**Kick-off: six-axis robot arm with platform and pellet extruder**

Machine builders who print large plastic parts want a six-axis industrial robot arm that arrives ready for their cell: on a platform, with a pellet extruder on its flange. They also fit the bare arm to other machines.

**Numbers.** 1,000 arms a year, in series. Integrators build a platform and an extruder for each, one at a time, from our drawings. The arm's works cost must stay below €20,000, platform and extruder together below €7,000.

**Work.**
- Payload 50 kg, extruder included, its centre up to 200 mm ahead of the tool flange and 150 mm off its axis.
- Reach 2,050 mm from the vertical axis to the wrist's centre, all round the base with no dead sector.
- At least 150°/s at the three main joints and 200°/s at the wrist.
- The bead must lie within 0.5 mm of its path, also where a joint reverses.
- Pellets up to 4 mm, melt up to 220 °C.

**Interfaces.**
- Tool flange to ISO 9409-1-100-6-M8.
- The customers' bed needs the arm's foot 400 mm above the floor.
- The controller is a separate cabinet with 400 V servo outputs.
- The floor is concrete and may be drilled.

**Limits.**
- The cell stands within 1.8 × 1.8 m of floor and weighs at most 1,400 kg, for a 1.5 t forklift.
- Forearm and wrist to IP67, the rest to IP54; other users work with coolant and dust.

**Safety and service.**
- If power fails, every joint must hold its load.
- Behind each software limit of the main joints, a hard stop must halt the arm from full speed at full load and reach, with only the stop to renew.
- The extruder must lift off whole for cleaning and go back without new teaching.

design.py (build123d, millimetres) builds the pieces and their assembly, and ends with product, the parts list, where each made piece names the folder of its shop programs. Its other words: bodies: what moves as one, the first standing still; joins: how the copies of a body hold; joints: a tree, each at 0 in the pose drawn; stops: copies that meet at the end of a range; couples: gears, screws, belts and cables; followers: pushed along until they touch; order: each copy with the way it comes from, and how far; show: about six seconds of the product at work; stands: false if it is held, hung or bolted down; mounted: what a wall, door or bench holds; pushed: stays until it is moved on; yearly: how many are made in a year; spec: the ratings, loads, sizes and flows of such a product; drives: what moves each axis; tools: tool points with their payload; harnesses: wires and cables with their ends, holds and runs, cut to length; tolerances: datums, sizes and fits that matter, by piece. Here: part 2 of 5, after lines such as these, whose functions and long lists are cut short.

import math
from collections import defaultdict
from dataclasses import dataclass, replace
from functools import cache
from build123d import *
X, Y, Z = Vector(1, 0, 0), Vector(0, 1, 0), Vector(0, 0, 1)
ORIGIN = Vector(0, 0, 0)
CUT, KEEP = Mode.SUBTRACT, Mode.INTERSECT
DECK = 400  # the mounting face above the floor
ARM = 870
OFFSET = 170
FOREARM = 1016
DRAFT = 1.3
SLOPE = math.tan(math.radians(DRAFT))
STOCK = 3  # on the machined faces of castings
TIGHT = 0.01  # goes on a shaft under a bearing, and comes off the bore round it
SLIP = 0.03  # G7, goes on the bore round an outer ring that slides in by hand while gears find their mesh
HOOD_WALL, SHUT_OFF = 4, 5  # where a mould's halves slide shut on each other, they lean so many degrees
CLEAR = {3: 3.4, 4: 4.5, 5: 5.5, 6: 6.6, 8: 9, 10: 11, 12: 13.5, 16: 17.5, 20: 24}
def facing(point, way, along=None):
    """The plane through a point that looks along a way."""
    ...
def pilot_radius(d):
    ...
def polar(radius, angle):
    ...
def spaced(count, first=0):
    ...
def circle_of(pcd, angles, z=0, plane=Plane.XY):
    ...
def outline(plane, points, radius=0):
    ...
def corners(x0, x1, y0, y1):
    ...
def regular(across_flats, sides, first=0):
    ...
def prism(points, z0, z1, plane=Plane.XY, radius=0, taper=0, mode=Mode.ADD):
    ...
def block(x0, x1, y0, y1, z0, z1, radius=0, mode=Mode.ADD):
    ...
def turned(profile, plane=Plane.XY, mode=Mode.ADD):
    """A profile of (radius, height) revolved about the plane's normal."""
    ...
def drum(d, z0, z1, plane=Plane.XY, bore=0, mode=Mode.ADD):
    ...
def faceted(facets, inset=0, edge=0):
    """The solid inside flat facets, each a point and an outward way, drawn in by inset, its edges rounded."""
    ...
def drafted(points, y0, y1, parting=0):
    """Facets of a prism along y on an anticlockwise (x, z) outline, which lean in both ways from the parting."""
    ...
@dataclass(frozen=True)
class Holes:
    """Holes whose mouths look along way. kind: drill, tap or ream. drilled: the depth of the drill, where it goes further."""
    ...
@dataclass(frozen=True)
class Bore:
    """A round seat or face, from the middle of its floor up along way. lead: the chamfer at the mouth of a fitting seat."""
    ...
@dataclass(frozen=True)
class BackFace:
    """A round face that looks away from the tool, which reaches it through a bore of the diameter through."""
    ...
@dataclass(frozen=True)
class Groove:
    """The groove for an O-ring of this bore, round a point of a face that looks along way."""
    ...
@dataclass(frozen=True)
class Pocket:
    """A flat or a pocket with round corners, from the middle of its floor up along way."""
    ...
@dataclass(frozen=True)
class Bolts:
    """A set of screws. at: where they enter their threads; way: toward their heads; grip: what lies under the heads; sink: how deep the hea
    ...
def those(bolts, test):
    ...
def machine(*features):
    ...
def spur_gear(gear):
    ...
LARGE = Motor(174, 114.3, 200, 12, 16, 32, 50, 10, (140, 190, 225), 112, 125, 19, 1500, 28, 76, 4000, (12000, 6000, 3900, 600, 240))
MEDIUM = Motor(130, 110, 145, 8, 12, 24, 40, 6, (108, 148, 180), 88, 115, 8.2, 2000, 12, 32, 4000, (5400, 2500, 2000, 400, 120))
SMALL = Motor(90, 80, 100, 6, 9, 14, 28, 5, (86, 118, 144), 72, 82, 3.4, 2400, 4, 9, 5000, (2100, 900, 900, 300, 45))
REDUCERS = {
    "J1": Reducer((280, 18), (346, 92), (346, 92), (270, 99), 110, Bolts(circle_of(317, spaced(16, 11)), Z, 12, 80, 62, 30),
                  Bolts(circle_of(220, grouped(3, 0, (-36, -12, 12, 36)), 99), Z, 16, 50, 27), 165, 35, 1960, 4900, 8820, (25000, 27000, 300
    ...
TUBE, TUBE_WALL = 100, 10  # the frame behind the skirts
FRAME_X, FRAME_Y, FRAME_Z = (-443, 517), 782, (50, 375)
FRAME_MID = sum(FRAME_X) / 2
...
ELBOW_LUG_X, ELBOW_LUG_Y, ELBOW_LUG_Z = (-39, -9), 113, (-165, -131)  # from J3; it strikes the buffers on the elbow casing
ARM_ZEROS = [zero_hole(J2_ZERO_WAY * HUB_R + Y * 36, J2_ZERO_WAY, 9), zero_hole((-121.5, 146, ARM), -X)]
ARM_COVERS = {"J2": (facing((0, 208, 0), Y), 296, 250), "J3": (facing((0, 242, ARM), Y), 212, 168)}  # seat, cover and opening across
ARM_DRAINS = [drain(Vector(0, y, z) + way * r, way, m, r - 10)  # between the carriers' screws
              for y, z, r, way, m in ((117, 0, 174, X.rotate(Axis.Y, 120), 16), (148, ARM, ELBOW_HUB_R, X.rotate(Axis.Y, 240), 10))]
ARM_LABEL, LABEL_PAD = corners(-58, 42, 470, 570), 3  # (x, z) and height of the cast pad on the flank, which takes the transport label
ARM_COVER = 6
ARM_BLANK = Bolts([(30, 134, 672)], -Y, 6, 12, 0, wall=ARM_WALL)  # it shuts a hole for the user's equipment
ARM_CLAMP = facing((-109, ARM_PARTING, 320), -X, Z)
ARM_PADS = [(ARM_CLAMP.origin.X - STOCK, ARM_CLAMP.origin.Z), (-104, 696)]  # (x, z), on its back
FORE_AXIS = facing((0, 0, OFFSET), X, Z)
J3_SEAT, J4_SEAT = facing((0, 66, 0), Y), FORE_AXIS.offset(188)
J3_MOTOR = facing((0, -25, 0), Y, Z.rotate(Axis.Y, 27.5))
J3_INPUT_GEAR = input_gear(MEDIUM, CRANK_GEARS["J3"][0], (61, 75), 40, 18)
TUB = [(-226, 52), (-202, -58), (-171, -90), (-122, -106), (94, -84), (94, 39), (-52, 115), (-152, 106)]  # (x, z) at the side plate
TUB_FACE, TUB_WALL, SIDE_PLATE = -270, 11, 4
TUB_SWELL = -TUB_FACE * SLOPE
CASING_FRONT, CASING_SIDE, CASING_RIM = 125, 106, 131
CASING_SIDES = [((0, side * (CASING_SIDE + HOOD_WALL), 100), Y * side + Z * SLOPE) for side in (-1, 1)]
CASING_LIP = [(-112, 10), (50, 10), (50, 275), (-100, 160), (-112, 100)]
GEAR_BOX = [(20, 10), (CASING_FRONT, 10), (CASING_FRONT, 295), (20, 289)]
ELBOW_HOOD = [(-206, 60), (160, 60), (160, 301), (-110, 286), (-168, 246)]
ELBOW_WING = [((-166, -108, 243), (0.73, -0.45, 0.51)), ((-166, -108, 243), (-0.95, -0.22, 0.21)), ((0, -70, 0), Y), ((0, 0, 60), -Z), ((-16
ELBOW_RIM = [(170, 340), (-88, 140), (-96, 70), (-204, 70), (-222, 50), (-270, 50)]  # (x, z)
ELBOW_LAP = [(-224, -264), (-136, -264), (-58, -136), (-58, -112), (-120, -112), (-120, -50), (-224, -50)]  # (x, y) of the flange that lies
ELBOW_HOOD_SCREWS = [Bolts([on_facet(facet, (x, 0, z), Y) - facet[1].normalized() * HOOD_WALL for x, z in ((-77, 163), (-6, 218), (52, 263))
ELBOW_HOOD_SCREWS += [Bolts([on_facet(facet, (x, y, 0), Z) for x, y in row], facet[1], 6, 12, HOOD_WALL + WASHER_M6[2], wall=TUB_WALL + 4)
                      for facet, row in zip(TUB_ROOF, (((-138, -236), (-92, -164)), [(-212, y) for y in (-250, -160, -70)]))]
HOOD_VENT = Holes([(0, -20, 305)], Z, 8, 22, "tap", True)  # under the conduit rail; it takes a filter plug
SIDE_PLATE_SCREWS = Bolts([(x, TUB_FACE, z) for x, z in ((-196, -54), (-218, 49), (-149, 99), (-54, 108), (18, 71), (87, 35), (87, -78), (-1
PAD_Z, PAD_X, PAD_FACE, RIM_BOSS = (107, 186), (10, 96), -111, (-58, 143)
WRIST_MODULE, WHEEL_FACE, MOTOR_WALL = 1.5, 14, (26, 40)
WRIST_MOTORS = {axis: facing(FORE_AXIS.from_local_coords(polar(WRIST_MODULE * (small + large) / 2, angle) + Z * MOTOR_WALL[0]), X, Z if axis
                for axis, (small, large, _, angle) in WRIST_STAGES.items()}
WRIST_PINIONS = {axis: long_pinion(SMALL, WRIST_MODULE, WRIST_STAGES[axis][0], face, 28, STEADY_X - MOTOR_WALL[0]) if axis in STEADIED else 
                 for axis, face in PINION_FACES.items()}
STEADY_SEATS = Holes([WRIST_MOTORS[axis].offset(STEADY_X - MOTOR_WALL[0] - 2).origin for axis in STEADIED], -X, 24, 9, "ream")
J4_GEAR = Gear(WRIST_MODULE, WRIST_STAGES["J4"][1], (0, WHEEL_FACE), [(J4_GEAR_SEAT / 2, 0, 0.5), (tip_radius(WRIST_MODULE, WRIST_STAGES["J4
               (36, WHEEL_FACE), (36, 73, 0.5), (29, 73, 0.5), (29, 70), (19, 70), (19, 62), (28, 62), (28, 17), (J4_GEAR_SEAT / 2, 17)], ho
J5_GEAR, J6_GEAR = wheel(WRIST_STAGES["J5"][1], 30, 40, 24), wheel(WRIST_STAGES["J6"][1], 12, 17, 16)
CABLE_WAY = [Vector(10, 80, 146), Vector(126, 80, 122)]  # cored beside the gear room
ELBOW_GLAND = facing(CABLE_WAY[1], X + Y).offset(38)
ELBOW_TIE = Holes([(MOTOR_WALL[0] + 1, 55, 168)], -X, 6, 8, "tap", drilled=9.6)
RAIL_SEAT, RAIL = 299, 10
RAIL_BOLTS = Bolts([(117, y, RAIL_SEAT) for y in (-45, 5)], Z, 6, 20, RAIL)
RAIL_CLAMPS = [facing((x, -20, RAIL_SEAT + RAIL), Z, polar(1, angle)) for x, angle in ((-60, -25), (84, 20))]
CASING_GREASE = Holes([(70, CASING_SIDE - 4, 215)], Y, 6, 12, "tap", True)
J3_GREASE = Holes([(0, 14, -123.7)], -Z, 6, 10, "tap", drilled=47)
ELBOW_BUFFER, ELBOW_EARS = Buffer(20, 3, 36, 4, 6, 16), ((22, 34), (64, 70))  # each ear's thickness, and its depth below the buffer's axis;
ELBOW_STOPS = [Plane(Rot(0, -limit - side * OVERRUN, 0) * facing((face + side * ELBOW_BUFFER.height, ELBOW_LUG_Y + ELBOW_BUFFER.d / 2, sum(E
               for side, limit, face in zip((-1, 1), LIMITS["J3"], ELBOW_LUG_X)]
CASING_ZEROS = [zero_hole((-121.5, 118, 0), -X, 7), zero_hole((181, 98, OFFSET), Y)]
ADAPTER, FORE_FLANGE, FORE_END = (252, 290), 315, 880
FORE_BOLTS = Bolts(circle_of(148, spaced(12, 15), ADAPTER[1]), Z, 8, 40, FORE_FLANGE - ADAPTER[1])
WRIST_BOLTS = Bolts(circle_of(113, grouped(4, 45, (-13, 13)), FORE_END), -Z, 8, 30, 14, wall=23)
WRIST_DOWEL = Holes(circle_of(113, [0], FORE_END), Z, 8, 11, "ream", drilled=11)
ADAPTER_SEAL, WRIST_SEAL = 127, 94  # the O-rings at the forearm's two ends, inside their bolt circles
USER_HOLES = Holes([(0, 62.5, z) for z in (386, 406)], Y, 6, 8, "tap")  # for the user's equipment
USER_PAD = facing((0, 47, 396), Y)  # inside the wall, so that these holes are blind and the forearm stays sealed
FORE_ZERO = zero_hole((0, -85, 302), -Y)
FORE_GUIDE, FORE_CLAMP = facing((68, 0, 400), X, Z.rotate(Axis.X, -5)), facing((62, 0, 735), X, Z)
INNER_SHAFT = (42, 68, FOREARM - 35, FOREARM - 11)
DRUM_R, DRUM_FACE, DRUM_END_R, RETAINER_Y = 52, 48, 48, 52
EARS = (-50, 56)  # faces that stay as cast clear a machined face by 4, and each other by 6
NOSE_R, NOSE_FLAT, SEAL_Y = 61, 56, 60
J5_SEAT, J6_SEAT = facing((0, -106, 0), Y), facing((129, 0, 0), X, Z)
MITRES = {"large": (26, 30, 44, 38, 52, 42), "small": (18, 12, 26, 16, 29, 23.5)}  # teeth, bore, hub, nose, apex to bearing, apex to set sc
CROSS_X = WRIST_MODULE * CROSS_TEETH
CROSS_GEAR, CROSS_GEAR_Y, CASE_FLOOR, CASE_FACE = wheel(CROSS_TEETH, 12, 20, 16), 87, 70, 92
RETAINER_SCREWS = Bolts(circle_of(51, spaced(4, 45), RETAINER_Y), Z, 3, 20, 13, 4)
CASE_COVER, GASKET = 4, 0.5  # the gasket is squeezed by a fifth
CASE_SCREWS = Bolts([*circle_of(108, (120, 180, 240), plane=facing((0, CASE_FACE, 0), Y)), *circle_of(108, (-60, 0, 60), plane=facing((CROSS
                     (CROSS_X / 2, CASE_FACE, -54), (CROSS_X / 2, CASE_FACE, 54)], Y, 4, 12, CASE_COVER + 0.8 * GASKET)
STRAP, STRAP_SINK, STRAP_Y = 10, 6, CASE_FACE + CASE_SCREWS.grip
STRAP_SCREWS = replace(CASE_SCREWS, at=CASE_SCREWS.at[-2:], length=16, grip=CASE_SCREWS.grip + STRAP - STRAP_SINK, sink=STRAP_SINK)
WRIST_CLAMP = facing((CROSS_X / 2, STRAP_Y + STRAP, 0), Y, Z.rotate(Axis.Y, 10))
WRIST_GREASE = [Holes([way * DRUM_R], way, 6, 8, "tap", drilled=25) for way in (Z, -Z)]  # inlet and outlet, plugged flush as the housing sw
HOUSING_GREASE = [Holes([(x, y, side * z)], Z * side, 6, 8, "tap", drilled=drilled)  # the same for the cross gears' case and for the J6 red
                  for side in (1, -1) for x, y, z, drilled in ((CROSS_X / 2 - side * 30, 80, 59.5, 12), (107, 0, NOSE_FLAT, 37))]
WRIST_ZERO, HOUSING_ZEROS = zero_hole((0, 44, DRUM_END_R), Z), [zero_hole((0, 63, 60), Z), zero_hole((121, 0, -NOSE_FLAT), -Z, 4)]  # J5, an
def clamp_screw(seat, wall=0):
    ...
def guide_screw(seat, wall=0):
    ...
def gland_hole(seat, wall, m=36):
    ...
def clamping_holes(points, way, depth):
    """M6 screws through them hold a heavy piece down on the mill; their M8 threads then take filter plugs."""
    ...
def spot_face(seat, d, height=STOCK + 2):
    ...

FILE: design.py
def side_flat(seat, length, below, height):
    """A flat that the side of a cutter leaves, coming from +y."""
    return Pocket(seat.offset(13).origin - Y * below, Y, Y.cross(seat.z_dir), length, 26, 11, height)


def reducer_seat(axis, seat, across, above):
    """The face, pilot bore and threads that take a reducer's case."""
    unit = REDUCERS[axis]
    return [spot_face(seat, across, above), Bore(seat.offset(-unit.pilot[1] - 1).origin, seat.z_dir, unit.pilot[0], unit.pilot[1] + 1, 0.5), unit.case_bolts.moved(seat.location).tapped()]


def motor_seat(motor, seat, depth, drilled=0, lead=0.5):
    """The pilot bore and threads that take a motor; the threads are blind, as grease stands behind the wall."""
    return [Bore(seat.offset(depth).origin, -seat.z_dir, motor.pilot, depth, lead), replace(motor.bolts().moved(seat.location * Rot(180, 0, 0)).tapped(), drilled=drilled)]


def arm_cover_screws(axis):
    seat, cover, opening = ARM_COVERS[axis]
    return Bolts(circle_of((cover + opening) / 2, spaced(6), plane=seat), Y, 6, 16, ARM_COVER)


# ================================================================ castings and hoods
def mirrored(half):
    return [*half, *[(x, -y) for x, y in reversed(half)]]


def upright(x0, x1, y0, y1, z0, z1):
    """Facets of a block that narrows upward from z = 0."""
    return [((x0, 0, 0), -X + Z * SLOPE), ((x1, 0, 0), X + Z * SLOPE), ((0, y0, 0), -Y + Z * SLOPE), ((0, y1, 0), Y + Z * SLOPE), ((0, 0, z0), -Z), ((0, 0, z1), Z)]


CONNECTOR_BOX = [*upright(PANEL_X - 9, -205, -132, 132, -60, BOX_TOP), ((PANEL_X, 0, 0), -X), ((PANEL_X, 0, 118), (-0.6, 0, 0.8))]
PANEL_BOX = [*upright(PANEL_X - 9, -240, -PANEL_WINDOW - 30, PANEL_WINDOW + 30, -60, 118), ((PANEL_X, 0, 0), -X)]


@cache
def base_outside():
    with BuildPart() as base:
        prism(mirrored(BASE_HALF), -STOCK, BASE_TOP, radius=16, taper=DRAFT)
        fillet(base.edges().group_by(Axis.Z)[-1], 8)
        prism(FOOTPRINT, -STOCK, BASE_FOOT, radius=28, taper=DRAFT)
        for x0, x1 in BASE_LUGS:
            add(faceted(upright(x0, x1, -260, 260, -20, BASE_LUG), edge=7))
        add([faceted(CONNECTOR_BOX, edge=8), faceted(PANEL_BOX, edge=6)])
        turned([(0, -25), (19, -25), (17, STOCK), (0, STOCK)], facing(EYE_HOLE.at[0], Z))
        add(faceted(upright(-20, 60, -222, 222, 100, BASE_TOP + 8), edge=4))  # pads for the mastering gauge
        turned([(0, 150), (153, 150), (151, 166 + STOCK), (0, 166 + STOCK)])
        split(bisect_by=Plane.XY.offset(-STOCK))
    return base.part


@cache
def base_core():
    with BuildPart() as core:
        prism(mirrored(BASE_ROOM_HALF), -20, BASE_CEILING - STOCK, radius=14)
        fillet(core.edges().group_by(Axis.Z)[-1], 8)
        add([faceted([*CONNECTOR_BOX, ((0, 0, BASE_CEILING - STOCK + 20), Z)], 20, 6), faceted(PANEL_BOX, 20, 6)])
        prism(corners(-PANEL_WINDOW, PANEL_WINDOW, PANEL_Z - 46, PANEL_Z + 46), PANEL_X - 20, PANEL_X + 30, Plane.YZ, 4)
    return core.part


def base_casting():
    with BuildPart() as casting:
        add(base_outside())
        add(base_core(), mode=CUT)
    return casting.part


BASE_CUTS = [
    Pocket((-85, 0, 0), -Z, X, 700, 580, 12, STOCK + 1), Bore((0, 0, BASE_CEILING), -Z, 256, STOCK + 1), Bore(BASE_TIE.at[0], -Z, 24, STOCK + 1),
    Bore((0, 0, 170), -Z, PIPE_D, 170 - BASE_CEILING, 1), REDUCERS["J1"].carrier_bolts.moved(J1_SEAT.location).clear(), PIPE_SCREWS.tapped(), TWIST_SCREWS.tapped(), BASE_TIE,
    Bore((0, 0, 166), Z, 312, STOCK + 1), Bore((0, 0, TURRET_FOOT - REDUCERS["J1"].carrier[1]), Z, REDUCERS["J1"].carrier[0], 5, 1),
    *[Bore(seat.position, Z, 44, 5) for seat in ANCHORS.seats()], replace(ANCHORS.clear(), at=ANCHORS.at, way=-Z),
    Bore(EYE_HOLE.at[0], Z, 38, STOCK + 1), EYE_HOLE, SLIDE_GROOVE, SLIDE_SCREWS.tapped(), BASE_ZERO, J1_SUMP, J1_DRAIN,
    Pocket(EARTH_BAR.origin, -Z, Y, EARTH_BAR_SIZE[0] + 24, 28, 11, STOCK + 1), EARTH_BAR_SCREWS.moved(EARTH_BAR.location).tapped(), Pocket(Vector(BASE_EARTH.at[0]) + Y * 10, Z, Y, 42, 22, 11, 5), BASE_EARTH.tapped(),
    Holes([((x0 + x1) / 2, y, BASE_LUG) for x0, x1 in BASE_LUGS for y in (-236, 236)], Z, 12, 20, "tap"),  # for the transport brackets
    *[Holes([(x, side * 260, 135) for x in (-66, 50)], Y * side, 10, 10, "tap") for side in (-1, 1)],
    PANEL_SCREWS.tapped(),
]


def make_base():
    with BuildPart() as base:
        add(base_casting())
        machine(*BASE_CUTS)
    return base.part


def above_line(line, lift=0, mode=CUT):
    """Takes away, or keeps, what lies on the hood's side of a (y, z) line."""
    prism([*[(y - lift * 0.6, z + lift * 0.8) for y, z in line], (line[-1][0] - lift * 0.6, 800)], -300, 400, Plane.YZ, mode=mode)


TRAY_UNDERSIDE = [((0, 0, 326), -Z - Y * SLOPE), ((0, -388, 372), (0, -0.3, -1))]


@cache
def turret_outside():
    with BuildPart() as foot:
        drum(2 * FOOT_R, TURRET_FOOT - STOCK, 300)
        add(faceted(drafted(corners(-220, 220, 200, TURRET_FOOT + 22), -220, 220)), mode=KEEP)
    with BuildPart() as neck:
        drum(300, 270, 370)
        prism([(-100, 0), (-93, -224), (23, -224), (30, 0)], 270, 345, radius=50)  # round the J1 pinion
        add(faceted(drafted(corners(-220, 220, 274, TURRET_FLOOR + 4), -240, 240)), mode=KEEP)
    with BuildPart() as turret:
        add(faceted([*HOOD_BAND, *TRAY_UNDERSIDE, ((0, -22, 0), Y)], HOOD_WALL, 5))
        turned([(0, HUB_FACE), (HUB_R - 1, HUB_FACE, 4), (HUB_R, 0), (HUB_R - 0.6, 20 + STOCK), (0, 20 + STOCK)], facing(SHOULDER, Y))
        add(faceted(drafted([(20, 300), (225, 300), (324, 512), (20, 512)], -38, 9), edge=8))  # the hub's buttress
        add(faceted(drafted(DOME, -36, 62), edge=10))
        add(faceted(drafted([(120, TURRET_FOOT - STOCK - 1), (NOSE_X, TURRET_FOOT - STOCK - 1), (NOSE_X, 302), (181, 339), (120, 339)], -NOSE_HALF, NOSE_HALF), edge=4))  # the nose
        back = BUFFER_SEATS[0].origin
        add(faceted(drafted(corners(back.X - 24, back.X + 24, DOME[2][1] - 12, back.Z + STOCK + 2), -30, 76), edge=3))  # the rear buffer's post
        add([foot.part, neck.part])
        turned([(0, 20 + STOCK), (HUB_R + 1, 20 + STOCK), (HUB_R + 3, 80), (0, 80)], facing(SHOULDER, Y), CUT)
    return turret.part


@cache
def turret_cores():
    with BuildPart() as dome:
        add(faceted(drafted(corners(DOME[0][0] + 13, 44, TURRET_FLOOR + 10, DOME[2][1] - 13), -60, 44), edge=8))
        drum(2 * HUB_R + 30, -70, 70, facing(SHOULDER, Y), mode=CUT)
    with BuildPart() as motor_room:
        add(faceted([*HOOD_BAND, ((0, 0, TURRET_FLOOR - 16), -Z), TRAY_UNDERSIDE[1], ((0, HUB_FACE + 16, 0), Y)], HOOD_WALL + TURRET_WALL, 6))
        above_line(TURRET_LIP, mode=Mode.ADD)
        add(dome.part)
        block(-140, 64, -300, -67, 500, 700, 12)  # the J1 motor's way in
        prism(corners(-83, 83, -83, 83), -STOCK, 70, J2_MOTOR, 12, mode=CUT)
        prism(corners(-83, 83, -83, 83), -STOCK, 30, J1_MOTOR, 12, mode=CUT)
        turned([(0, PIPE_SEAL_Z), (PIPE_BOSS / 2 + 1, PIPE_SEAL_Z), (PIPE_BOSS / 2, PIPE_BOSS_TOP), (0, PIPE_BOSS_TOP)], mode=CUT)
    with BuildPart() as gear_rooms:
        turned([(0, 240), (136, 240), (136, CENTRE_BEARING_Z - 2, 2), (32, CENTRE_BEARING_Z - 2), (32, 375), (0, 375)])
        turned([(0, -10), (54, -10), (54, 14), (46, 24), (46, 69, 3), (0, 69)], J1_MOTOR)
        turned([(0, -110), (54, -110), (54, -26), (143, -26, 2), (143, 40), (0, 40)], facing(SHOULDER, Y))
    return [motor_room.part, gear_rooms.part]


def turret_casting():
    with BuildPart() as casting:
        add(turret_outside())
        for core in turret_cores():
            add(core, mode=CUT)
    return casting.part


J1_CASE_BOLTS = REDUCERS["J1"].case_bolts.moved(J1_SEAT.location)
UNDER_PINION = min(J1_CASE_BOLTS.at, key=lambda point: (point - J1_MOTOR.origin).length)  # this hole ends 6 short of the pinion's grease; the others go through the foot
TURRET_CUTS = [
    clamping_holes([(x, y, 380) for x, y, _ in FLOOR_PLUGS], Z, 60),
    *reducer_seat("J1", J1_SEAT, 470, 9)[:2], those(replace(J1_CASE_BOLTS, deep=26), lambda point: point != UNDER_PINION).tapped(), replace(J1_CASE_BOLTS, at=[UNDER_PINION]).tapped(),
    Bore((0, 0, CENTRE_BEARING_Z), -Z, 150, 4), Bore((0, 0, CENTRE_BEARING_Z + 13), -Z, 125 + SLIP, 13, 1),
    Bore((0, 0, PIPE_SEAL_Z), -Z, 117, 4), Bore((0, 0, PIPE_SEAL_Z + 10), -Z, 100, 10, 1), Bore((0, 0, PIPE_TOP + 4), -Z, PIPE_D + 3, 9),
    Pocket(J1_MOTOR.origin, Z, X, 180, 180, 26, STOCK + 1), *motor_seat(LARGE, J1_MOTOR, 8),
    *reducer_seat("J2", J2_SEAT, 2 * HUB_R + 8, 60), spot_face(DOME_GLAND, 56), gland_hole(DOME_GLAND, 16), Bore(TURRET_GREASE[1].at[0], Y, 24, 4),
    Pocket(J2_MOTOR.origin, -Y, X, 170, 170, 12, STOCK + 1), *motor_seat(LARGE, J2_MOTOR, 8), DOME_TIE, *TURRET_GREASE,
    DOG_BOLTS.tapped(), DOG_DOWELS, J1_VENT.tapped(), *TURRET_ZEROS,
    *[cut for seat in BUFFER_SEATS for cut in (side_flat(seat, 72, 24, 52), SHOULDER_BUFFER.screw(seat).tapped())],
    *[gland_hole(seat, 13.5, 25) for seat in DOME_SOCKETS], *[screws.tapped() for screws in HOOD_SCREWS + LABEL_SCREWS],
]


def make_turret():
    with BuildPart() as turret:
        add(turret_casting())
        machine(*TURRET_CUTS)
    return turret.part


@cache
def turret_hood_form(inset):
    """The hood's crown, and the band along its rim that laps over the turret."""
    beyond = [((0, 0, 0), Y), ((0, 0, 330), -Z)]
    with BuildPart() as form:
        add(faceted([*HOOD_BAND, *beyond], inset, 8 - inset))
        above_line(TURRET_LIP, 6 - inset)
        if inset:
            fillet(form.edges(Select.NEW), HOOD_WALL / 2)
        add(faceted([*HOOD_CROWN, *beyond], inset + 2, 9 - inset))
        if not inset:
            fillet(form.edges(Select.NEW), HOOD_WALL / 2)
    return form.part


def turret_hood_moulding():
    with BuildPart() as hood:
        add(turret_hood_form(0))
        add(turret_hood_form(HOOD_WALL), mode=CUT)
        above_line(HOOD_RIM, mode=KEEP)
    return hood.part


def make_turret_hood():
    with BuildPart() as hood:
        add(turret_hood_moulding())
        machine(*[screws.clear() for screws in HOOD_SCREWS])
    return hood.part


def arm_beam(inset):
    """The lower arm between its hubs: full sections that lean in from the parting."""
    sections = []
    for z, x0, x1, y0, y1 in ARM_ROWS:
        x0, x1, y0, y1 = x0 + inset, x1 - inset, y0 + inset, y1 - inset
        near, far = 1.5 * SLOPE * (ARM_PARTING - y0), 1.5 * SLOPE * (y1 - ARM_PARTING)
        with BuildSketch(Plane.XY.offset(z)) as section:
            Polygon((x0, ARM_PARTING), (x0 + near, y0), (x1 - near, y0), (x1, ARM_PARTING), (x1 - far, y1), (x0 + far, y1), align=None)
            fillet(section.vertices().filter_by(lambda corner: abs(corner.Y - ARM_PARTING) > 1), 20 - inset)
        sections.append(section.sketch)
    with BuildPart() as beam:
        loft(sections)
    return beam.part


SHOULDER_HUB, ELBOW_HUB = facing(ORIGIN, Y), facing((0, 0, ARM), Y)


@cache
def arm_outside():
    with BuildPart() as label_pad:
        prism(ARM_LABEL, -130, -90, Plane.XZ, 4, 2 * DRAFT)
        add(Pos(0, -LABEL_PAD, 0) * arm_beam(0), mode=KEEP)
    with BuildPart() as arm:
        add(arm_beam(0))
        add(label_pad.part)
        turned([(0, 20), (HUB_R, 20), (HUB_R, 68, 3), (173, 78), (SHOULDER_HUB_R, ARM_PARTING), (174, 198), (160, 208 + STOCK), (0, 208 + STOCK)], SHOULDER_HUB)
        turned([(0, 132 - STOCK), (121, 132 - STOCK, 3), (ELBOW_HUB_R, ARM_PARTING), (120, 234), (112, 242 + STOCK), (0, 242 + STOCK)], ELBOW_HUB)
        add(faceted(drafted(ARM_LUG, 32, 100, 100), -1.2, 5))
        add(faceted(drafted(corners(*ELBOW_LUG_X, *[ARM + z for z in ELBOW_LUG_Z]), ELBOW_LUG_Y, 142, 142), -0.5, 3))
        for x, z in ARM_PADS:
            add(faceted(drafted(corners(x, -86, z - 18, z + 18), ARM_PARTING - 24, ARM_PARTING + 20, ARM_PARTING)))
    return arm.part


@cache
def arm_cores():
    with BuildPart() as hollow:
        add(arm_beam(ARM_WALL))
        turned([(0, 130 - STOCK), (161, 130 - STOCK, 6), (161, 191, 6), (ARM_COVERS["J2"][2] / 2, 191), (ARM_COVERS["J2"][2] / 2, 230), (0, 230)], SHOULDER_HUB)
        turned([(0, 156), (109, 156, 6), (109, 225, 6), (ARM_COVERS["J3"][2] / 2, 225), (ARM_COVERS["J3"][2] / 2, 264), (0, 264)], ELBOW_HUB)
        drum(346, 0, 130 + STOCK, SHOULDER_HUB, mode=CUT)
        drum(236, 100, 159 + STOCK, ELBOW_HUB, mode=CUT)
    with BuildPart() as cup:  # round the J2 reducer
        turned([(0, 10), (177, 10), (177, 64), (152, 66), (152, 100 - STOCK), (0, 100 - STOCK)], SHOULDER_HUB)
    return [hollow.part, cup.part]


def arm_casting():
    with BuildPart() as casting:
        add(arm_outside())
        for core in arm_cores():
            add(core, mode=CUT)
    return casting.part


ARM_BOLTS = {"J2": REDUCERS["J2"].carrier_bolts.moved(Pos(-SHOULDER) * J2_SEAT.location), "J3": REDUCERS["J3"].carrier_bolts.moved(Pos(0, 0, ARM) * J3_SEAT.location)}
ARM_CUTS = [
    Bore((0, 23, 0), -Y, 2 * HUB_R + 6, STOCK + 1), Bore((0, 100, 0), -Y, 300, STOCK + 1), Bore((0, 105, 0), -Y, REDUCERS["J2"].carrier[0], 5, 1),
    Bore((0, 132, ARM), -Y, 250, STOCK + 1), Bore((0, 137, ARM), -Y, REDUCERS["J3"].carrier[0], 5, 1), Bore((0, 122, 0), -Y, 28, 18), Bore((0, 153, ARM), -Y, 28, 17), *ARM_DRAINS,
    *[spot_face(seat, cover + 40) for seat, cover, _ in ARM_COVERS.values()], Bore((0, 130, 0), Y, 240, STOCK + 1), Bore((0, 159, ARM), Y, 150, STOCK + 1),
    *[bolts.clear() for bolts in ARM_BOLTS.values()], *[arm_cover_screws(axis).tapped() for axis in ARM_COVERS],
    side_flat(ARM_CLAMP, 64, 26, 50), clamp_screw(ARM_CLAMP).tapped(), *ARM_ZEROS, Bore(ARM_BLANK.at[0], -Y, 14, 3), ARM_BLANK.tapped(),
]
ARM_EARS = [facing(Vector(0, ARM_PARTING, z) + way * r, Y, way) for z, r, angles in ((0, SHOULDER_HUB_R, (45, 135)), (ARM, ELBOW_HUB_R, (-45, -135)))
            for way in [X.rotate(Axis.Y, angle) for angle in angles]]
EAR_FLATS = [Pocket(root.from_local_coords((15, 0, -10)), Y, root.y_dir, 64, 32, 11, 52) for root in ARM_EARS]  # where the casting's holding ears are milled off


def make_lower_arm():
    with BuildPart() as arm:
        add(arm_casting())
        machine(*ARM_CUTS, *EAR_FLATS)
    return arm.part


def tub(y0, y1, inset=0, edge=0):
    """The J3 motor's box, which has its outline at the side plate and swells toward the parting."""
    return faceted(drafted(TUB, y0 + TUB_SWELL - inset, y1 - TUB_SWELL + inset), inset - TUB_SWELL, edge)


CASING_STEP = [*drafted(corners(40, CASING_FRONT - 0.5, -86, 92), -200, CASING_SIDE - 3), ((0, -200, 34), (0, -0.48, 0.88))]


def cable_way(d, beyond):
    """The passage that leads the harness past the gear room."""
    start, bend = CABLE_WAY
    with BuildPart() as way:
        with BuildLine():
            FilletPolyline(start, bend, ELBOW_GLAND.offset(beyond).origin, radius=36)
        with BuildSketch(facing(start, bend - start)):
            Circle(d / 2)
        sweep()
        drum(31, -15, 20, ELBOW_GLAND)
    return way.part


@cache
def casing_outside():
    with BuildPart() as casing:
        add(tub(TUB_FACE - 20, CASING_SIDE - 2, edge=10))
        split(bisect_by=facing((0, TUB_FACE - STOCK, 0), Y))
        for side_view in (CASING_LIP, GEAR_BOX):
            add(faceted([*drafted(side_view, -150, 150), *[(Vector(point) - way.normalized() * HOOD_WALL, way) for point, way in CASING_SIDES]], edge=6))
        add(faceted(CASING_STEP, edge=8))
        turned([(0, -30), (84, -30), (124, 0), (121, CASING_RIM + STOCK, 3), (0, CASING_RIM + STOCK)], facing(ORIGIN, Y))
        turned([(0, 110), (100, 110), (100, 140), (94, 150), (94, 168), (98, 174), (98, 188 + STOCK), (0, 188 + STOCK)], FORE_AXIS)
        drum(54, -38, 0, ELBOW_GLAND)
        for z in PAD_Z:  # pads for the user's equipment
            add(faceted(drafted(corners(PAD_X[0] - 12, PAD_X[1] + 12, z - 15, z + 15), PAD_FACE, -95), edge=5))
        turned([(0, -14), (13, -14), (10, 0, 3), (0, 0)], facing((RIM_BOSS[0], PAD_FACE, RIM_BOSS[1]), -Y))  # the boss under the hood's rim
        add(faceted(drafted(corners(108, 129, 272, RAIL_SEAT + STOCK), -56, 16), edge=2))
        for seat, (thickness, depth) in zip(ELBOW_STOPS, ELBOW_EARS):
            prism(corners(-13, 44, *[y * seat.y_dir.Y for y in (-depth, CASING_RIM + STOCK - seat.origin.Y)]), -thickness, 0, seat, 4)
        prism(corners(134, 162, OFFSET - 22, OFFSET + 22), 89, 105, Plane.XZ, 4, -10, CUT)  # a recess in the nose
    return casing.part


@cache
def casing_cores():
    with BuildPart() as boss:
        turned([(0, -25 - STOCK), (86, -25 - STOCK), (92, 10), (102, 24), (123, 42), (123, 130), (0, 130)], facing(ORIGIN, Y))
    with BuildPart() as motor_room:
        prism(TUB, -92, 300, Plane.XZ)
        offset(amount=-TUB_WALL, kind=Kind.INTERSECTION)
        fillet(motor_room.edges().filter_by(Axis.Y), 8)
        add(faceted(CASING_STEP, 11, 5))
        add(faceted([*upright(-188, 60, -100, 100, 50, 330), ((MOTOR_WALL[0] + 1, 0, 0), X)], edge=4))
        for seat in WRIST_MOTORS.values():
            prism(corners(-45, 45, -45, 45), -STOCK, 5, seat, 19, mode=CUT)
        add(boss.part, mode=CUT)
    with BuildPart() as gear_room:
        block(MOTOR_WALL[1], 114, -90, 90, 99, 279)
        fillet(gear_room.edges(), 4)
        add([boss.part, cable_way(50, 0)], mode=CUT)
        block(30, 120, 78, 100, 90, 150, mode=CUT)
        for y in (-100, 82):  # bosses that keep the screws of hood and motors out of the grease
            block(30, 66, y, y + 18, 249, 300, mode=CUT)
        for point in [point for seat in WRIST_MOTORS.values() for point in SMALL.bolts().moved(seat.location).at]:
            drum(12, 0, MOTOR_WALL[1] - MOTOR_WALL[0] + 3, facing(point, X), mode=CUT)
        turned([(0, 100), (62, 100), (62, 132), (76, 144), (76, 156), (62, 164), (62, 210), (0, 210)], FORE_AXIS)
        for seat in WRIST_MOTORS.values():
            drum(SMALL.pilot - 2 * STOCK, -10, 20, seat)
    with BuildPart() as reducer_room:
        turned([(0, -40), (52, -40), (52, -8), (64, -8, 3), (66, 0), (78, 4), (82, 22), (90, 32), (90, 66 + STOCK), (112, 66 + STOCK), (112, 150), (0, 150)], facing(ORIGIN, Y))
    return [motor_room.part, gear_room.part, reducer_room.part, cable_way(38, -14)]


def casing_casting():
    with BuildPart() as casting:
        add(casing_outside())
        for core in casing_cores():
            add(core, mode=CUT)
    return casting.part

CASING_CUTS = [
    Pocket((25, CASING_RIM, 12), Y, X, 310, 290, 12, STOCK + 1), *reducer_seat("J3", J3_SEAT, 230, 68), Bore(CASING_GREASE.at[0], Y, 24, 4), CASING_GREASE, J3_GREASE,
    Pocket((-66, TUB_FACE, 4), -Y, X, 350, 250, 12, STOCK + 1), SIDE_PLATE_SCREWS.tapped(),
    Bore(J3_MOTOR.offset(-4).origin, Y, MEDIUM.pilot, 21, 0.5), BackFace(J3_MOTOR.origin, Y, 164, 5, MEDIUM.pilot), motor_seat(MEDIUM, J3_MOTOR, 8)[1],
    Holes([(x, PAD_FACE, z) for x in PAD_X for z in PAD_Z], -Y, 8, 8, "tap", drilled=10),
    *reducer_seat("J4", J4_SEAT, 204, STOCK + 1),
    *[Pocket(seat.origin, -X, Y, 94, 94, 25.5, STOCK + 1) for seat in WRIST_MOTORS.values()], *[cut for seat in WRIST_MOTORS.values() for cut in motor_seat(SMALL, seat, 15, 12.6, 0.1)], STEADY_SEATS, ELBOW_TIE,
    Pocket((119, -20, RAIL_SEAT), Z, Y, 96, 40, 12, STOCK + 1), RAIL_BOLTS.tapped(), gland_hole(ELBOW_GLAND, 14),
    *[screws.tapped() for screws in ELBOW_HOOD_SCREWS], *[ELBOW_BUFFER.screw(seat).tapped() for seat in ELBOW_STOPS], *CASING_ZEROS,
]


def make_elbow_casing():
    with BuildPart() as casing:
        add(casing_casting())
        machine(*CASING_CUTS)
    return casing.part


def elbow_hood_lap():
    with BuildPart() as lap:
        prism(ELBOW_LAP, 45, 140, taper=DRAFT)
        add(tub(-400, 200, -HOOD_WALL), mode=KEEP)
    return lap.part


@cache
def elbow_hood_form(inset):
    """The hood over the wrist motors, with the wing that spreads onto the J3 motor's box."""
    with BuildPart() as form:
        add(faceted([*drafted(ELBOW_HOOD, -150, 150), *CASING_SIDES], inset, 9 - inset))
        add(faceted([*ELBOW_WING, ((0, 0, 240), Z)], inset + 1, 7 - inset))
        if not inset:
            fillet(form.edges(Select.NEW), 3)
            add(elbow_hood_lap())
            top_of_lap = tub(-400, 200, -HOOD_WALL).shell()
            fillet(form.edges(Select.NEW).filter_by(lambda edge: top_of_lap.distance_to(edge @ 0.5) < 0.001), HOOD_WALL / 2)
    return form.part


@cache
def elbow_hood_side():
    """All that lies above the hood's rim."""
    with BuildPart() as side:
        prism([*ELBOW_RIM, (ELBOW_RIM[-1][0], ELBOW_RIM[0][1])], -160, 340, Plane.XZ)
        add(tub(-400, 200), mode=CUT)
        prism(corners(94, 270, -68, 28), 200, 340, taper=SHUT_OFF, mode=CUT)  # round the conduit rail's boss
    return side.part


def elbow_hood_moulding():
    with BuildPart() as hood:
        add(elbow_hood_form(0))
        add(elbow_hood_form(HOOD_WALL), mode=CUT)
        add(elbow_hood_side(), mode=KEEP)
    return hood.part


def make_elbow_hood():
    with BuildPart() as hood:
        add(elbow_hood_moulding())
        machine(HOOD_VENT, *[screws.clear() for screws in ELBOW_HOOD_SCREWS])
    return hood.part


FORE_SKIN = [(63, 345), (57, 750), (53, 772), (55, 800), (63, 858), (65, 864)]
FORE_BORE = [(36, 790), (50, 745), (56, 345), (54, 320)]
FORE_PILOT, SPACER_PILOT = 120, 80


@cache
def forearm_outside():
    with BuildPart() as forearm:
        turned([(0, ADAPTER[1] - 4 - STOCK), (85 + STOCK, ADAPTER[1] - 4 - STOCK), (85 + STOCK, FORE_FLANGE + 1), (63, FORE_FLANGE + 14), *FORE_SKIN, (65, FORE_END + STOCK), (0, FORE_END + STOCK)], facing(ORIGIN, Z, Y))
        for pad in (FORE_GUIDE, FORE_CLAMP):
            turned([(0, -14), (19, -14), (16, STOCK), (0, STOCK)], pad)
    return forearm.part


def forearm_casting():
    with BuildPart() as casting:
        add(forearm_outside())
        turned([(0, 270), (0, 900), (FORE_BORE[0][0], 900), *FORE_BORE, (FORE_BORE[-1][0], 270)], facing(ORIGIN, Z, Y), CUT)
        prism(corners(-6, 6, -16, 16), 0, 10, USER_PAD, 5, -15)
    return casting.part


FORE_SPIGOT = FORE_PILOT - 0.18  # it is circled with an end mill
FORE_ROOT = [(50, ADAPTER[1] - 4), (FORE_SPIGOT / 2, ADAPTER[1] - 4, 0.5), (FORE_SPIGOT / 2, ADAPTER[1]), (85, ADAPTER[1], 1), (85, FORE_FLANGE), (64, FORE_FLANGE), (64, FORE_FLANGE + 16)]
FOREARM_CUTS = [
    *[Pocket(polar(46, angle) + Z * (FORE_END - WRIST_BOLTS.grip - 44), polar(1, angle), Z, 88, 52, 6, 20) for angle in spaced(4, 45)],
    replace(WRIST_BOLTS.clear(), at=WRIST_BOLTS.at, way=Z), WRIST_DOWEL, FORE_ZERO,
    replace(FORE_BOLTS.clear(), at=FORE_BOLTS.at, way=-Z), spot_face(FORE_GUIDE, 44), spot_face(FORE_CLAMP, 44), guide_screw(FORE_GUIDE, 14).tapped(), clamp_screw(FORE_CLAMP, 14).tapped(),
    USER_HOLES,
]


def turn_forearm_ends():
    turned([*FORE_ROOT, (95, FORE_ROOT[-1][1]), (95, 270), (50, 270)], mode=CUT)
    machine(Bore((0, 0, FORE_END), Z, 140, STOCK + 1), Bore((0, 0, FORE_END - 4), Z, SPACER_PILOT, 4, 0.5))


def make_forearm():
    with BuildPart() as forearm:
        add(forearm_casting())
        turn_forearm_ends()
        machine(*FOREARM_CUTS)
    return forearm.part


NECK_END = FOREARM - FORE_END
NECK_AXIS, TILT_AXIS = facing(ORIGIN, -X), facing(ORIGIN, Y)
TO_WRIST = Pos(-FOREARM, 0, -OFFSET) * FORE_AXIS.location  # from the forearm's frame to the wrist's


@cache
def wrist_body_outside():
    with BuildPart() as body:
        turned([(0, -DRUM_FACE - STOCK), (DRUM_R, -DRUM_FACE - STOCK), (DRUM_R, 22), (DRUM_END_R, 32), (DRUM_END_R, RETAINER_Y + STOCK), (0, RETAINER_Y + STOCK)], TILT_AXIS)
        turned([(0, 0), (41, 0), (42, 60), (44, 104), (50, 113), (65, 119), (65, NECK_END + STOCK), (0, NECK_END + STOCK)], NECK_AXIS)
    return body.part


def wrist_body_casting():
    with BuildPart() as casting:
        add(wrist_body_outside())
        drum(50, 0, 160, NECK_AXIS, mode=CUT)
        turned([(0, -70), (26.5, -70), (26.5, 21), (17, 21), (17, 70), (0, 70)], TILT_AXIS, CUT)
    return casting.part


def cross_bearing_seat(x, floor):
    """Takes a cross shaft with its bearing and bevel gear from the gear case's side, and then the retainer's spigot."""
    return [Bore((x, MITRES["small"][4], 0), Y, 42 + SLIP, RETAINER_Y - MITRES["small"][4], 0.5), Bore((x, floor, 0), Y, 39.5, 30 - floor), RETAINER_SCREWS.moved(Pos(x, 0, 0) * TILT_AXIS.location).tapped()]


WRIST_BODY_CUTS = [
    Bore((-NECK_END, 0, 0), -X, 140, STOCK + 1), Bore((4 - NECK_END, 0, 0), -X, SPACER_PILOT, 4, 0.5), Bore((-MITRES["large"][4], 0, 0), -X, 62 + SLIP, NECK_END - 4 - MITRES["large"][4], 1),
    Bore((-17, 0, 0), -X, 57, 36), WRIST_BOLTS.moved(TO_WRIST).tapped(), replace(WRIST_DOWEL, at=[(TO_WRIST * Pos(WRIST_DOWEL.at[0])).position], way=-X, drilled=13),
    Bore((0, -DRUM_FACE, 0), -Y, 112, STOCK + 1), Bore((0, 5 - DRUM_FACE, 0), -Y, 64, 5, 0.5), Bore((0, 23, 0), -Y, 58, 67), REDUCERS["J5"].carrier_bolts.moved(J5_SEAT.location).tapped(),
    Bore((0, RETAINER_Y, 0), Y, 112, STOCK + 1), *cross_bearing_seat(0, 20), *WRIST_GREASE, WRIST_ZERO, Groove((-NECK_END, 0, 0), -X, WRIST_SEAL),
]


def make_wrist_body():
    with BuildPart() as body:
        add(wrist_body_casting())
        machine(*WRIST_BODY_CUTS)
    return body.part


NOSE_END = J6_SEAT.origin.X + STOCK


@cache
def housing_ears():
    with BuildPart() as ears:
        with BuildSketch(facing((0, EARS[0], 0), -Y)):
            Circle(83)
            Polygon((20, -80.5), (NOSE_END, -NOSE_FLAT), (NOSE_END, NOSE_FLAT), (20, 80.5), align=None)
        extrude(amount=18 + STOCK, taper=DRAFT)
        with BuildSketch(facing((CROSS_X / 2, EARS[1], 0), Y)):
            SlotCenterToCenter(CROSS_X, 120)
        extrude(amount=CASE_FACE - EARS[1] + STOCK, taper=DRAFT)
        with BuildSketch(facing((CROSS_X / 2, CASE_FACE + STOCK, 0), -Y)):
            SlotCenterToCenter(CROSS_X, 92)
        extrude(amount=CASE_FACE - CASE_FLOOR, taper=3, mode=CUT)
    return ears.part


def housing_casting():
    with BuildPart() as nose:
        turned([(0, 80), (22, 80), (NOSE_R, 106), (NOSE_R, NOSE_END), (0, NOSE_END)], facing(ORIGIN, X, Z))
        block(0, NOSE_END, EARS[0] - 2, EARS[1] + 2, -NOSE_FLAT, NOSE_FLAT, mode=KEEP)
    with BuildPart() as casting:
        add(housing_ears())
        turned([(0, EARS[0] - 2), (32, EARS[0] - 2), (32, -40), (27, -26), (27, 26), (36, 36), (36, EARS[1] + 2), (0, EARS[1] + 2)], facing((CROSS_X, 0, 0), Y))
        add(nose.part)
        turned([(0, -80), (60, -80), (59, -40), (0, -40)], TILT_AXIS, CUT)
    return casting.part


HOUSING_CUTS = [
    Pocket((25, -68, 0), -Y, X, 240, 190, 12, STOCK + 1), Bore((0, -49, 0), -Y, REDUCERS["J5"].body[0], 19, 0.5), REDUCERS["J5"].case_bolts.moved(J5_SEAT.location).tapped(),
    Pocket((CROSS_X / 2, CASE_FACE, 0), Y, X, 234, 144, 12, STOCK + 1), Pocket((CROSS_X / 2, CASE_FLOOR, 0), Y, X, CROSS_X + 98, 98, 49, CASE_FACE - CASE_FLOOR),
    Bore((0, SEAL_Y, 0), Y, 80, CASE_FLOOR - SEAL_Y, 1), Bore((0, EARS[1] - 1, 0), Y, 66, 6), Bore((CROSS_X, RETAINER_Y, 0), Y, 61, CASE_FLOOR - RETAINER_Y), *cross_bearing_seat(CROSS_X, -22), CASE_SCREWS.tapped(),
    *reducer_seat("J6", J6_SEAT, 126, 30), Bore((CROSS_X, 0, 0), X, 42, 30), *HOUSING_GREASE, *HOUSING_ZEROS,
]


def make_tilt_housing():
    with BuildPart() as housing:
        add(housing_casting())
        machine(*HOUSING_CUTS)
    return housing.part


# ================================================================ platform
@dataclass(frozen=True)
class Bar:
    """A length of stock along an axis: w lies along the next axis, h along the one after. With a wall it is a tube."""
    axis: str
    centre: tuple
    w: float
    h: float
    span: tuple
    wall: float = 0
    cuts: tuple = ()

    @property
    def corner(self):
        return self.wall and self.wall + 2


def sawn(bar):
    way, along = {"X": (X, Y), "Y": (Y, Z), "Z": (Z, X)}[bar.axis]
    with BuildPart() as length:
        with BuildSketch(facing(bar.centre, way, along).offset(bar.span[0])):
            if bar.wall:
                RectangleRounded(bar.w, bar.h, bar.corner)
                RectangleRounded(bar.w - 2 * bar.wall, bar.h - 2 * bar.wall, bar.corner - bar.wall, mode=CUT)
            else:
                Rectangle(bar.w, bar.h)
        extrude(amount=bar.span[1] - bar.span[0])
        machine(*bar.cuts)
    return length.part


HALF_TURN = Rot(0, 0, 180)
TIE_SPAN = (TUBE / 2 - RAIL_X, RAIL_X - TUBE / 2)
TOP_RAIL = Bar("Y", (RAIL_X, 0, RAIL_Z[1]), TUBE, TUBE, (-FRAME_Y, FRAME_Y), TUBE_WALL,
               (RAIL_BUSHES, *[those(bolts, lambda p: p.X > TIE_SPAN[1] and p.Z >= RAIL_Z[1]).tapped() for bolts in (SIDE_SCREWS, DECK_SCREWS, DECK_SCREWS.moved(HALF_TURN))]))
BOTTOM_RAIL = Bar("Y", (RAIL_X, 0, RAIL_Z[0]), TUBE, TUBE, (-FRAME_Y, FRAME_Y), TUBE_WALL,
                  (FOOT_HOLES, *[those(bolts, lambda p: p.Z < FRAME_Z[0] + TUBE).tapped() for bolts in (SIDE_SCREWS, *BOTH_BRACKETS)]))
END_TIE = Bar("X", (0, FRAME_Y - TUBE / 2, RAIL_Z[0]), TUBE, TUBE, TIE_SPAN, TUBE_WALL,
              (those(END_SCREWS, lambda p: p.Z == RAIL_Z[0]).tapped(), those(DECK_SCREWS, lambda p: abs(p.X) < TIE_SPAN[1]).moved(Pos(0, 0, RAIL_Z[0] - RAIL_Z[1])).tapped()))
MIDDLE_TIE = Bar("X", (0, TIE_Y, RAIL_Z[1]), TUBE, TUBE, TIE_SPAN, TUBE_WALL, (TIE_BUSH,))
POST = Bar("Z", (RAIL_X, OUTRIGGER_Y, 0), TUBE, POST_WIDTH, (FRAME_Z[0] + TUBE, FRAME_Z[1] - TUBE), TUBE_WALL, (those(BRACKET_BOLTS, lambda p: p.Z > FRAME_Z[0] + TUBE).tapped(),))
OUTRIGGER_TOP = FRAME_Z[0] + OUTRIGGER_SECTION[1]
OUTRIGGER_BEAM = Bar("X", (0, OUTRIGGER_Y, (FRAME_Z[0] + OUTRIGGER_TOP) / 2), *OUTRIGGER_SECTION[:2], (OUTRIGGER_X, OUTRIGGER_X + OUTRIGGER), OUTRIGGER_SECTION[2], (OUTRIGGER_FOOT,))


def make_top_rail():
    return sawn(TOP_RAIL)


def make_bottom_rail():
    return sawn(BOTTOM_RAIL)


def make_end_tie():
    return sawn(END_TIE)


def make_middle_tie():
    return sawn(MIDDLE_TIE)


def make_corner_post():
    return sawn(POST)


def make_outrigger_beam():
    return sawn(OUTRIGGER_BEAM)


@dataclass(frozen=True)
class Sheet:
    """A flat piece on a plane. cuts: what the laser cuts inside it; drilled: what is drilled afterwards."""
    plane: Plane
    points: list
    thickness: float
    radius: float
    cuts: tuple = ()
    drilled: tuple = ()


def cut_out(sheet):
    with BuildPart() as flat:
        prism(sheet.points, 0, sheet.thickness, sheet.plane, sheet.radius)
        machine(*sheet.cuts, *sheet.drilled)
    return flat.part


TOP_PLATE = Sheet(Plane.XY.offset(FRAME_Z[1]), corners(-SIDE_X - SKIN, SIDE_X + SKIN, -PLATE_Y, PLATE_Y), DECK - FRAME_Z[1], 3,
                  drilled=(PLATE_BOLTS.clear(), *[bolts.moved(Pos(-FRAME_MID, 0, DECK)).tapped() for bolts in (ANCHORS, PLATE_EARTH)],
                           Holes([(x, 0, DECK) for x in (-RAIL_X, RAIL_X)], Z, 12, DECK - FRAME_Z[1], "tap", True)))  # for lifting eyes
DECK_SHEET = Sheet(Plane.XY.offset(FRAME_Z[1]), corners(-SIDE_X - SKIN, SIDE_X + SKIN, PLATE_Y + 1, FRAME_Y + SKIN), SKIN, 2, (DECK_SCREWS.clear(),))
SKIRT_Z = (FRAME_Z[0] - 2, FRAME_Z[1] - 0.5)
REAR_SKIRT = Sheet(Plane.YZ.offset(SIDE_X), corners(-FRAME_Y - SKIN, FRAME_Y + SKIN, *SKIRT_Z), SKIN, 2, (SIDE_SCREWS.clear(),))
FRONT_SKIRT = replace(REAR_SKIRT, cuts=(SIDE_SCREWS.clear(), *[bolts.clear() for bolts in BOTH_BRACKETS]))
END_SKIRT = Sheet(facing((0, FRAME_Y, 0), Y, -X), corners(0.5 - SIDE_X, SIDE_X - 0.5, *SKIRT_Z), SKIN, 2, (END_SCREWS.clear(),))
BRACKET = Sheet(Plane.YZ.offset(SIDE_X + SKIN), corners(OUTRIGGER_Y - 85, OUTRIGGER_Y + 85, FRAME_Z[0] - 8, 300), BRACKET_PLATE, 4, (BRACKET_BOLTS.clear(),))
GUSSET = Sheet(Plane.XZ.offset(-OUTRIGGER_Y - BRACKET_PLATE / 2),
               [(OUTRIGGER_X + x, OUTRIGGER_TOP + z) for x, z in ((0, 0), (180, 0), (180, 14), (14, 192), (0, 192))], BRACKET_PLATE, 2)
ANCHOR_LUG = Sheet(Plane.XY.offset(LUG_Z), regular(LUG_SIDE, 4, 45), LUG_PLATE, 12, drilled=(Holes([Z * (LUG_Z + LUG_PLATE)], Z, 18, LUG_PLATE, through=True),))


def make_anchor_lug():
    return cut_out(ANCHOR_LUG)


def make_top_plate():
    return cut_out(TOP_PLATE)


def make_deck_sheet():
    return cut_out(DECK_SHEET)


def make_front_skirt():
    return cut_out(FRONT_SKIRT)


def make_rear_skirt():
    return cut_out(REAR_SKIRT)


def make_end_skirt():
    return cut_out(END_SKIRT)


def make_bracket_plate():
    return cut_out(BRACKET)


def make_gusset():
    return cut_out(GUSSET)


# ================================================================ covers, panels and stops
def panel_window(y, length, width):
    return Pocket((PANEL_X - PANEL, y, PANEL_Z), X, Z, length, width, 2, PANEL)


CONNECTOR_PANEL = Sheet(Plane.YZ.offset(PANEL_X - PANEL), corners(-PANEL_WINDOW - 21, PANEL_WINDOW + 21, PANEL_Z - 52, PANEL_Z + 52), PANEL, 6,
                        (PANEL_SCREWS.clear(), *[panel_window(y, *INLET_CUTOUT[::-1]) for y in INLET_Y], panel_window(BATTERY_Y, BATTERY_CUTOUT, BATTERY_CUTOUT)),
                        (INLET_SCREWS.tapped(), BATTERY_SCREWS.tapped(), PANEL_EARTH.tapped(), *[gland_hole(seat, PANEL, 25) for seat in PANEL_SOCKETS]))
ELBOW_PLATE = Sheet(Plane.XZ.offset(-TUB_FACE), TUB, SIDE_PLATE, 8, (SIDE_PLATE_SCREWS.clear(),))
GEAR_CASE_COVER = Sheet(facing((0, CASE_FACE + 0.8 * GASKET, 0), Y), corners(-60, CROSS_X + 60, -60, 60), CASE_COVER, 59, (CASE_SCREWS.clear(),))
GEAR_CASE_GASKET = replace(GEAR_CASE_COVER, plane=facing((0, CASE_FACE, 0), Y), thickness=GASKET, cuts=(CASE_SCREWS.clear(), Pocket((CROSS_X / 2, CASE_FACE, 0), Y, X, CROSS_X + 98, 98, 49, GASKET)))
CONDUIT_RAIL = Bar("X", (0, -20, RAIL_SEAT + RAIL / 2), 70, RAIL, (-90, 128), cuts=(RAIL_BOLTS.clear(), *[clamp_screw(seat, RAIL).tapped() for seat in RAIL_CLAMPS]))
CLAMP_STRAP = Bar("Z", (CROSS_X / 2, STRAP_Y + STRAP / 2, 0), 25, STRAP, (-60, 60), cuts=(STRAP_SCREWS.clear(CASE_SCREWS.grip), clamp_screw(WRIST_CLAMP, STRAP).tapped()))


def make_connector_panel():
    return cut_out(CONNECTOR_PANEL)


def make_elbow_side_plate():
    return cut_out(ELBOW_PLATE)


def make_gear_case_cover():
    return cut_out(GEAR_CASE_COVER)


def make_gear_case_gasket():
    return cut_out(GEAR_CASE_GASKET)


def make_conduit_rail():
    return sawn(CONDUIT_RAIL)


def make_clamp_strap():
    return sawn(CLAMP_STRAP)


def arm_cover_blank(axis):
    seat, across, _ = ARM_COVERS[axis]
    with BuildPart() as blank:
        drum(across, 0, ARM_COVER, seat)
        machine(arm_cover_screws(axis).clear())
    return blank.part


def arm_cover(axis):
    with BuildPart() as cover:
        add(arm_cover_blank(axis))
        machine(gland_hole(ARM_COVERS[axis][0].offset(ARM_COVER), ARM_COVER))
    return cover.part


def make_shoulder_hub_cover():
    return arm_cover("J2")


def make_elbow_hub_cover():
    return arm_cover("J3")


def dog_casting():
    with BuildPart() as casting:
        prism(mirrored([(SWING_PIVOT.X + 32, 18), (SWING_PIVOT.X - 12, DOG_HALF + 3), (DOG_BACK - 1, DOG_HALF + 3)]), DOG_Z - STOCK, DOG_Z + DOG_FLANGE, radius=12, taper=DRAFT)
        prism(corners(DOG_BACK, NOSE_X, -DOG_HALF, DOG_HALF), DOG_Z, TURRET_FOOT + STOCK, radius=12, taper=DRAFT)
        prism(corners(DOG_BACK + 2, SWING_PIVOT.X + DOG_BOSS[0] / 2, -DOG_BOSS[0] / 2, DOG_BOSS[0] / 2), DOG_Z, DOG_Z + DOG_BOSS[1] + STOCK, radius=DOG_BOSS[0] / 2 - 1, taper=DRAFT)
    return casting.part


DOG_CUTS = [
    Pocket((SWING_PIVOT.X - 16, 0, DOG_Z), -Z, Y, 180, 120, 12, STOCK + 1), Holes([SWING_PIVOT], -Z, SWING_D, DOG_BOSS[1] + 1, "ream", drilled=DOG_BOSS[1] + 1),
    Holes(DOG_PEGS, -Z, PEG_D, DOG_FLANGE + 1, "ream", drilled=DOG_FLANGE + 1), DOG_BOLTS.clear(),
    Pocket(((DOG_BACK + NOSE_X) / 2, 0, TURRET_FOOT), Z, Y, 180, 60, 12, STOCK + 1), Bore(SWING_PIVOT + Z * DOG_BOSS[1], Z, DOG_BOSS[0] + 2, 20),
    *[Bore(peg + Z * (DOG_FLANGE - 2), Z, PEG_D + 4, 34) for peg in DOG_PEGS], replace(DOG_DOWELS, way=Z, depth=TURRET_FOOT - DOG_Z + 1, drilled=TURRET_FOOT - DOG_Z + 1),
]


def make_stop_dog():
    with BuildPart() as dog:
        add(dog_casting())
        machine(*DOG_CUTS)
    return dog.part


SWING_STOP = Sheet(Plane.XY.offset(SWING_Z[0]), mirrored([(SWING_NOSE, SWING_HALF), (30, SWING_HALF), (14, SWING_HUB), (-14, SWING_HUB), (-30, SWING_HALF), (-SWING_TAIL, SWING_HALF)]),
                   SWING_Z[1] - SWING_Z[0], 8, drilled=(Holes([Z * SWING_Z[1]], Z, SWING_SEAT, 21, "ream", drilled=21),))
STOP_PIN = [(0, SWING_Z[0]), (SWING_SEAT / 2 + 0.025, SWING_Z[0], 1), (SWING_SEAT / 2 + 0.025, SWING_Z[1]), (SWING_D / 2 - 0.04, SWING_Z[1]), (SWING_D / 2 - 0.04, DOG_BOSS[1]),
            (SWING_HEAD[0] / 2, DOG_BOSS[1], 0.5), (SWING_HEAD[0] / 2, DOG_BOSS[1] + SWING_HEAD[1], 4), (0, DOG_BOSS[1] + SWING_HEAD[1])]
STOP_PEG = [(0, 0), (PEG_D / 2 + 0.02, 0, 0.8), (PEG_D / 2 + 0.02, PEG_LENGTH, 0.8), (0, PEG_LENGTH)]  # s6
SLOT_X = SLIDE_SCREWS.at[0][0]
STOP_SLIDE = Bar("Y", (sum(SLIDE_X) / 2, 0, sum(SLIDE_Z) / 2), SLIDE_Z[1] - SLIDE_Z[0], SLIDE_X[1] - SLIDE_X[0], (-SLIDE_LENGTH / 2, SLIDE_LENGTH / 2),
                 cuts=(Pocket((SLOT_X + 3, 0, SLIDE_Z[0] + SLIDE_FOOT), Z, Y, SLIDE_LENGTH + 26, 44, 11, 18),
                       Pocket((SLOT_X, 0, SLIDE_Z[0] - 0.5), Z, Y, SLIDE_PITCH + 2 * SLIDE_TRAVEL + 14, 14, 7, SLIDE_FOOT + 1), Holes([(-POST_R, 0, SLIDE_Z[1])], Z, PEG_D, 26, "ream", drilled=26)))
TWIST_HOLES = [TWIST_SCREWS.moved(TWIST_CORNER.inverse()).clear(PIPE_SCREWS.grip), TWIST_TIE]


def make_swing_stop():
    return cut_out(SWING_STOP)


def make_stop_slide():
    return sawn(STOP_SLIDE)


def buffer_profile(buffer):
    r, bore, hole = buffer.d / 2, buffer.d / 2 - buffer.wall, CLEAR[buffer.m] / 2
    return [(hole, 0), (r, 0, 0.5), (r, buffer.height, 0.5), (bore, buffer.height, 0.5), (bore, buffer.floor), (hole, buffer.floor)]


def make_shoulder_buffer():
    return lathed(Round(buffer_profile(SHOULDER_BUFFER)))


def make_elbow_buffer():
    return lathed(Round(buffer_profile(ELBOW_BUFFER)))


def make_stop_pin():
    return lathed(Round(STOP_PIN))


def make_stop_peg():
    return lathed(Round(STOP_PEG))


def make_harness_bracket():
    foot, leg, wall = TWIST_ANGLE
    with BuildPart() as bracket:
        prism([(0, 0), (foot, 0), (foot, wall), (wall, wall), (wall, leg), (0, leg)], -TWIST_HALF, TWIST_HALF, Plane.YZ)
        machine(*TWIST_HOLES)
    return bracket.part


def make_label_plate():
    with BuildPart() as plate:
        revolve(outline(Plane.XZ.rotated((0, 0, LABEL_ANGLES[0])), corners(FOOT_R, FOOT_R + LABEL_SHEET, *LABEL_Z)), Axis.Z, LABEL_ANGLES[1] - LABEL_ANGLES[0])
        machine(*[screw.clear() for screw in LABEL_SCREWS])
    return plate.part


# ================================================================ gears and turned pieces
def make_centre_gear():
    return spur_gear(CENTRE_GEAR)


def make_j1_pinion():
    return spur_gear(J1_PINION)


def make_j2_input_gear():
    return spur_gear(J2_INPUT_GEAR)


def make_j3_input_gear():
    return spur_gear(J3_INPUT_GEAR)


def make_j4_pinion():
    return spur_gear(WRIST_PINIONS["J4"])


def make_j5_pinion():
    return spur_gear(WRIST_PINIONS["J5"])


def make_j6_pinion():
    return spur_gear(WRIST_PINIONS["J6"])

def make_j4_gear():
    return spur_gear(J4_GEAR)


def make_j5_gear():
    return spur_gear(J5_GEAR)


def make_j6_gear():
    return spur_gear(J6_GEAR)


def make_cross_gear():
    return spur_gear(CROSS_GEAR)


@dataclass(frozen=True)
class Round:
    """A turned piece: its profile of (radius, height, chamfer), and what is milled and drilled afterwards."""
    profile: list
    cuts: tuple = ()


def lathed(piece):
    with BuildPart() as part:
        turned(piece.profile)
        machine(*piece.cuts)
    return part.part


CIRCLIPS = {12: (11.5, 1), 30: (28.6, 1.5)}  # DIN 471: groove, thickness
SEAT_12, SEAT_15, SEAT_30 = [(d + TIGHT) / 2 for d in (12, 15, 30)]
BORE_24 = (24 - TIGHT) / 2
FLOATING_24, FLOATING_END = (24 + SLIP) / 2, INNER_SHAFT[1] + 1  # the inner shaft's rear bearing floats in the tube shaft, and its front one, set with retaining compound, locates it
SMALL_KEY, LARGE_KEY, AUGER_KEY = 12, 14, 50  # at the peaks of J6 and J5 the first two press on their hubs with 95 and 86 N/mm2
SMALL_MITRE_FRONT, SMALL_MITRE_KEY, LARGE_MITRE_KEY = 14, 20.5, 44  # from the apex
TUBE_KEYS, INNER_KEYS, CROSS_KEYS = (84, FOREARM - LARGE_MITRE_KEY), (53, FOREARM - SMALL_MITRE_KEY), (SMALL_MITRE_KEY, CROSS_GEAR_Y - 7)


def circlip_groove(d, z0):
    root, thickness = CIRCLIPS[d]
    return [((d + TIGHT) / 2, z0), (root / 2, z0), (root / 2, z0 + thickness + 0.1), ((d + TIGHT) / 2, z0 + thickness + 0.1)]


WELD_BUSH = Round([(0, -BUSH_LENGTH), (BUSH_D / 2 - 0.1, -BUSH_LENGTH, 1), (BUSH_D / 2 - 0.1, 0), (0, 0)], (Holes([ORIGIN], Z, 16, BUSH_LENGTH, "tap", True),))
PIPE_RING, PIPE_RING_Z = 77, 146  # the O-ring that seals the pipe in the base
CABLE_PIPE = Round([(PIPE_BORE / 2, 126, 3), (60, 126, 1), (60, BASE_CEILING, 0.5), (pilot_radius(PIPE_D), BASE_CEILING),
                    (pilot_radius(PIPE_D), PIPE_RING_Z - 1.5), (PIPE_RING / 2, PIPE_RING_Z - 1.5), (PIPE_RING / 2, PIPE_RING_Z + 1.5), (pilot_radius(PIPE_D), PIPE_RING_Z + 1.5),
                    (pilot_radius(PIPE_D), PIPE_TOP, 1.5), (PIPE_BORE / 2, PIPE_TOP, 3)], (replace(PIPE_SCREWS, at=PIPE_SCREWS.at + TWIST_SCREWS.at).clear(),))
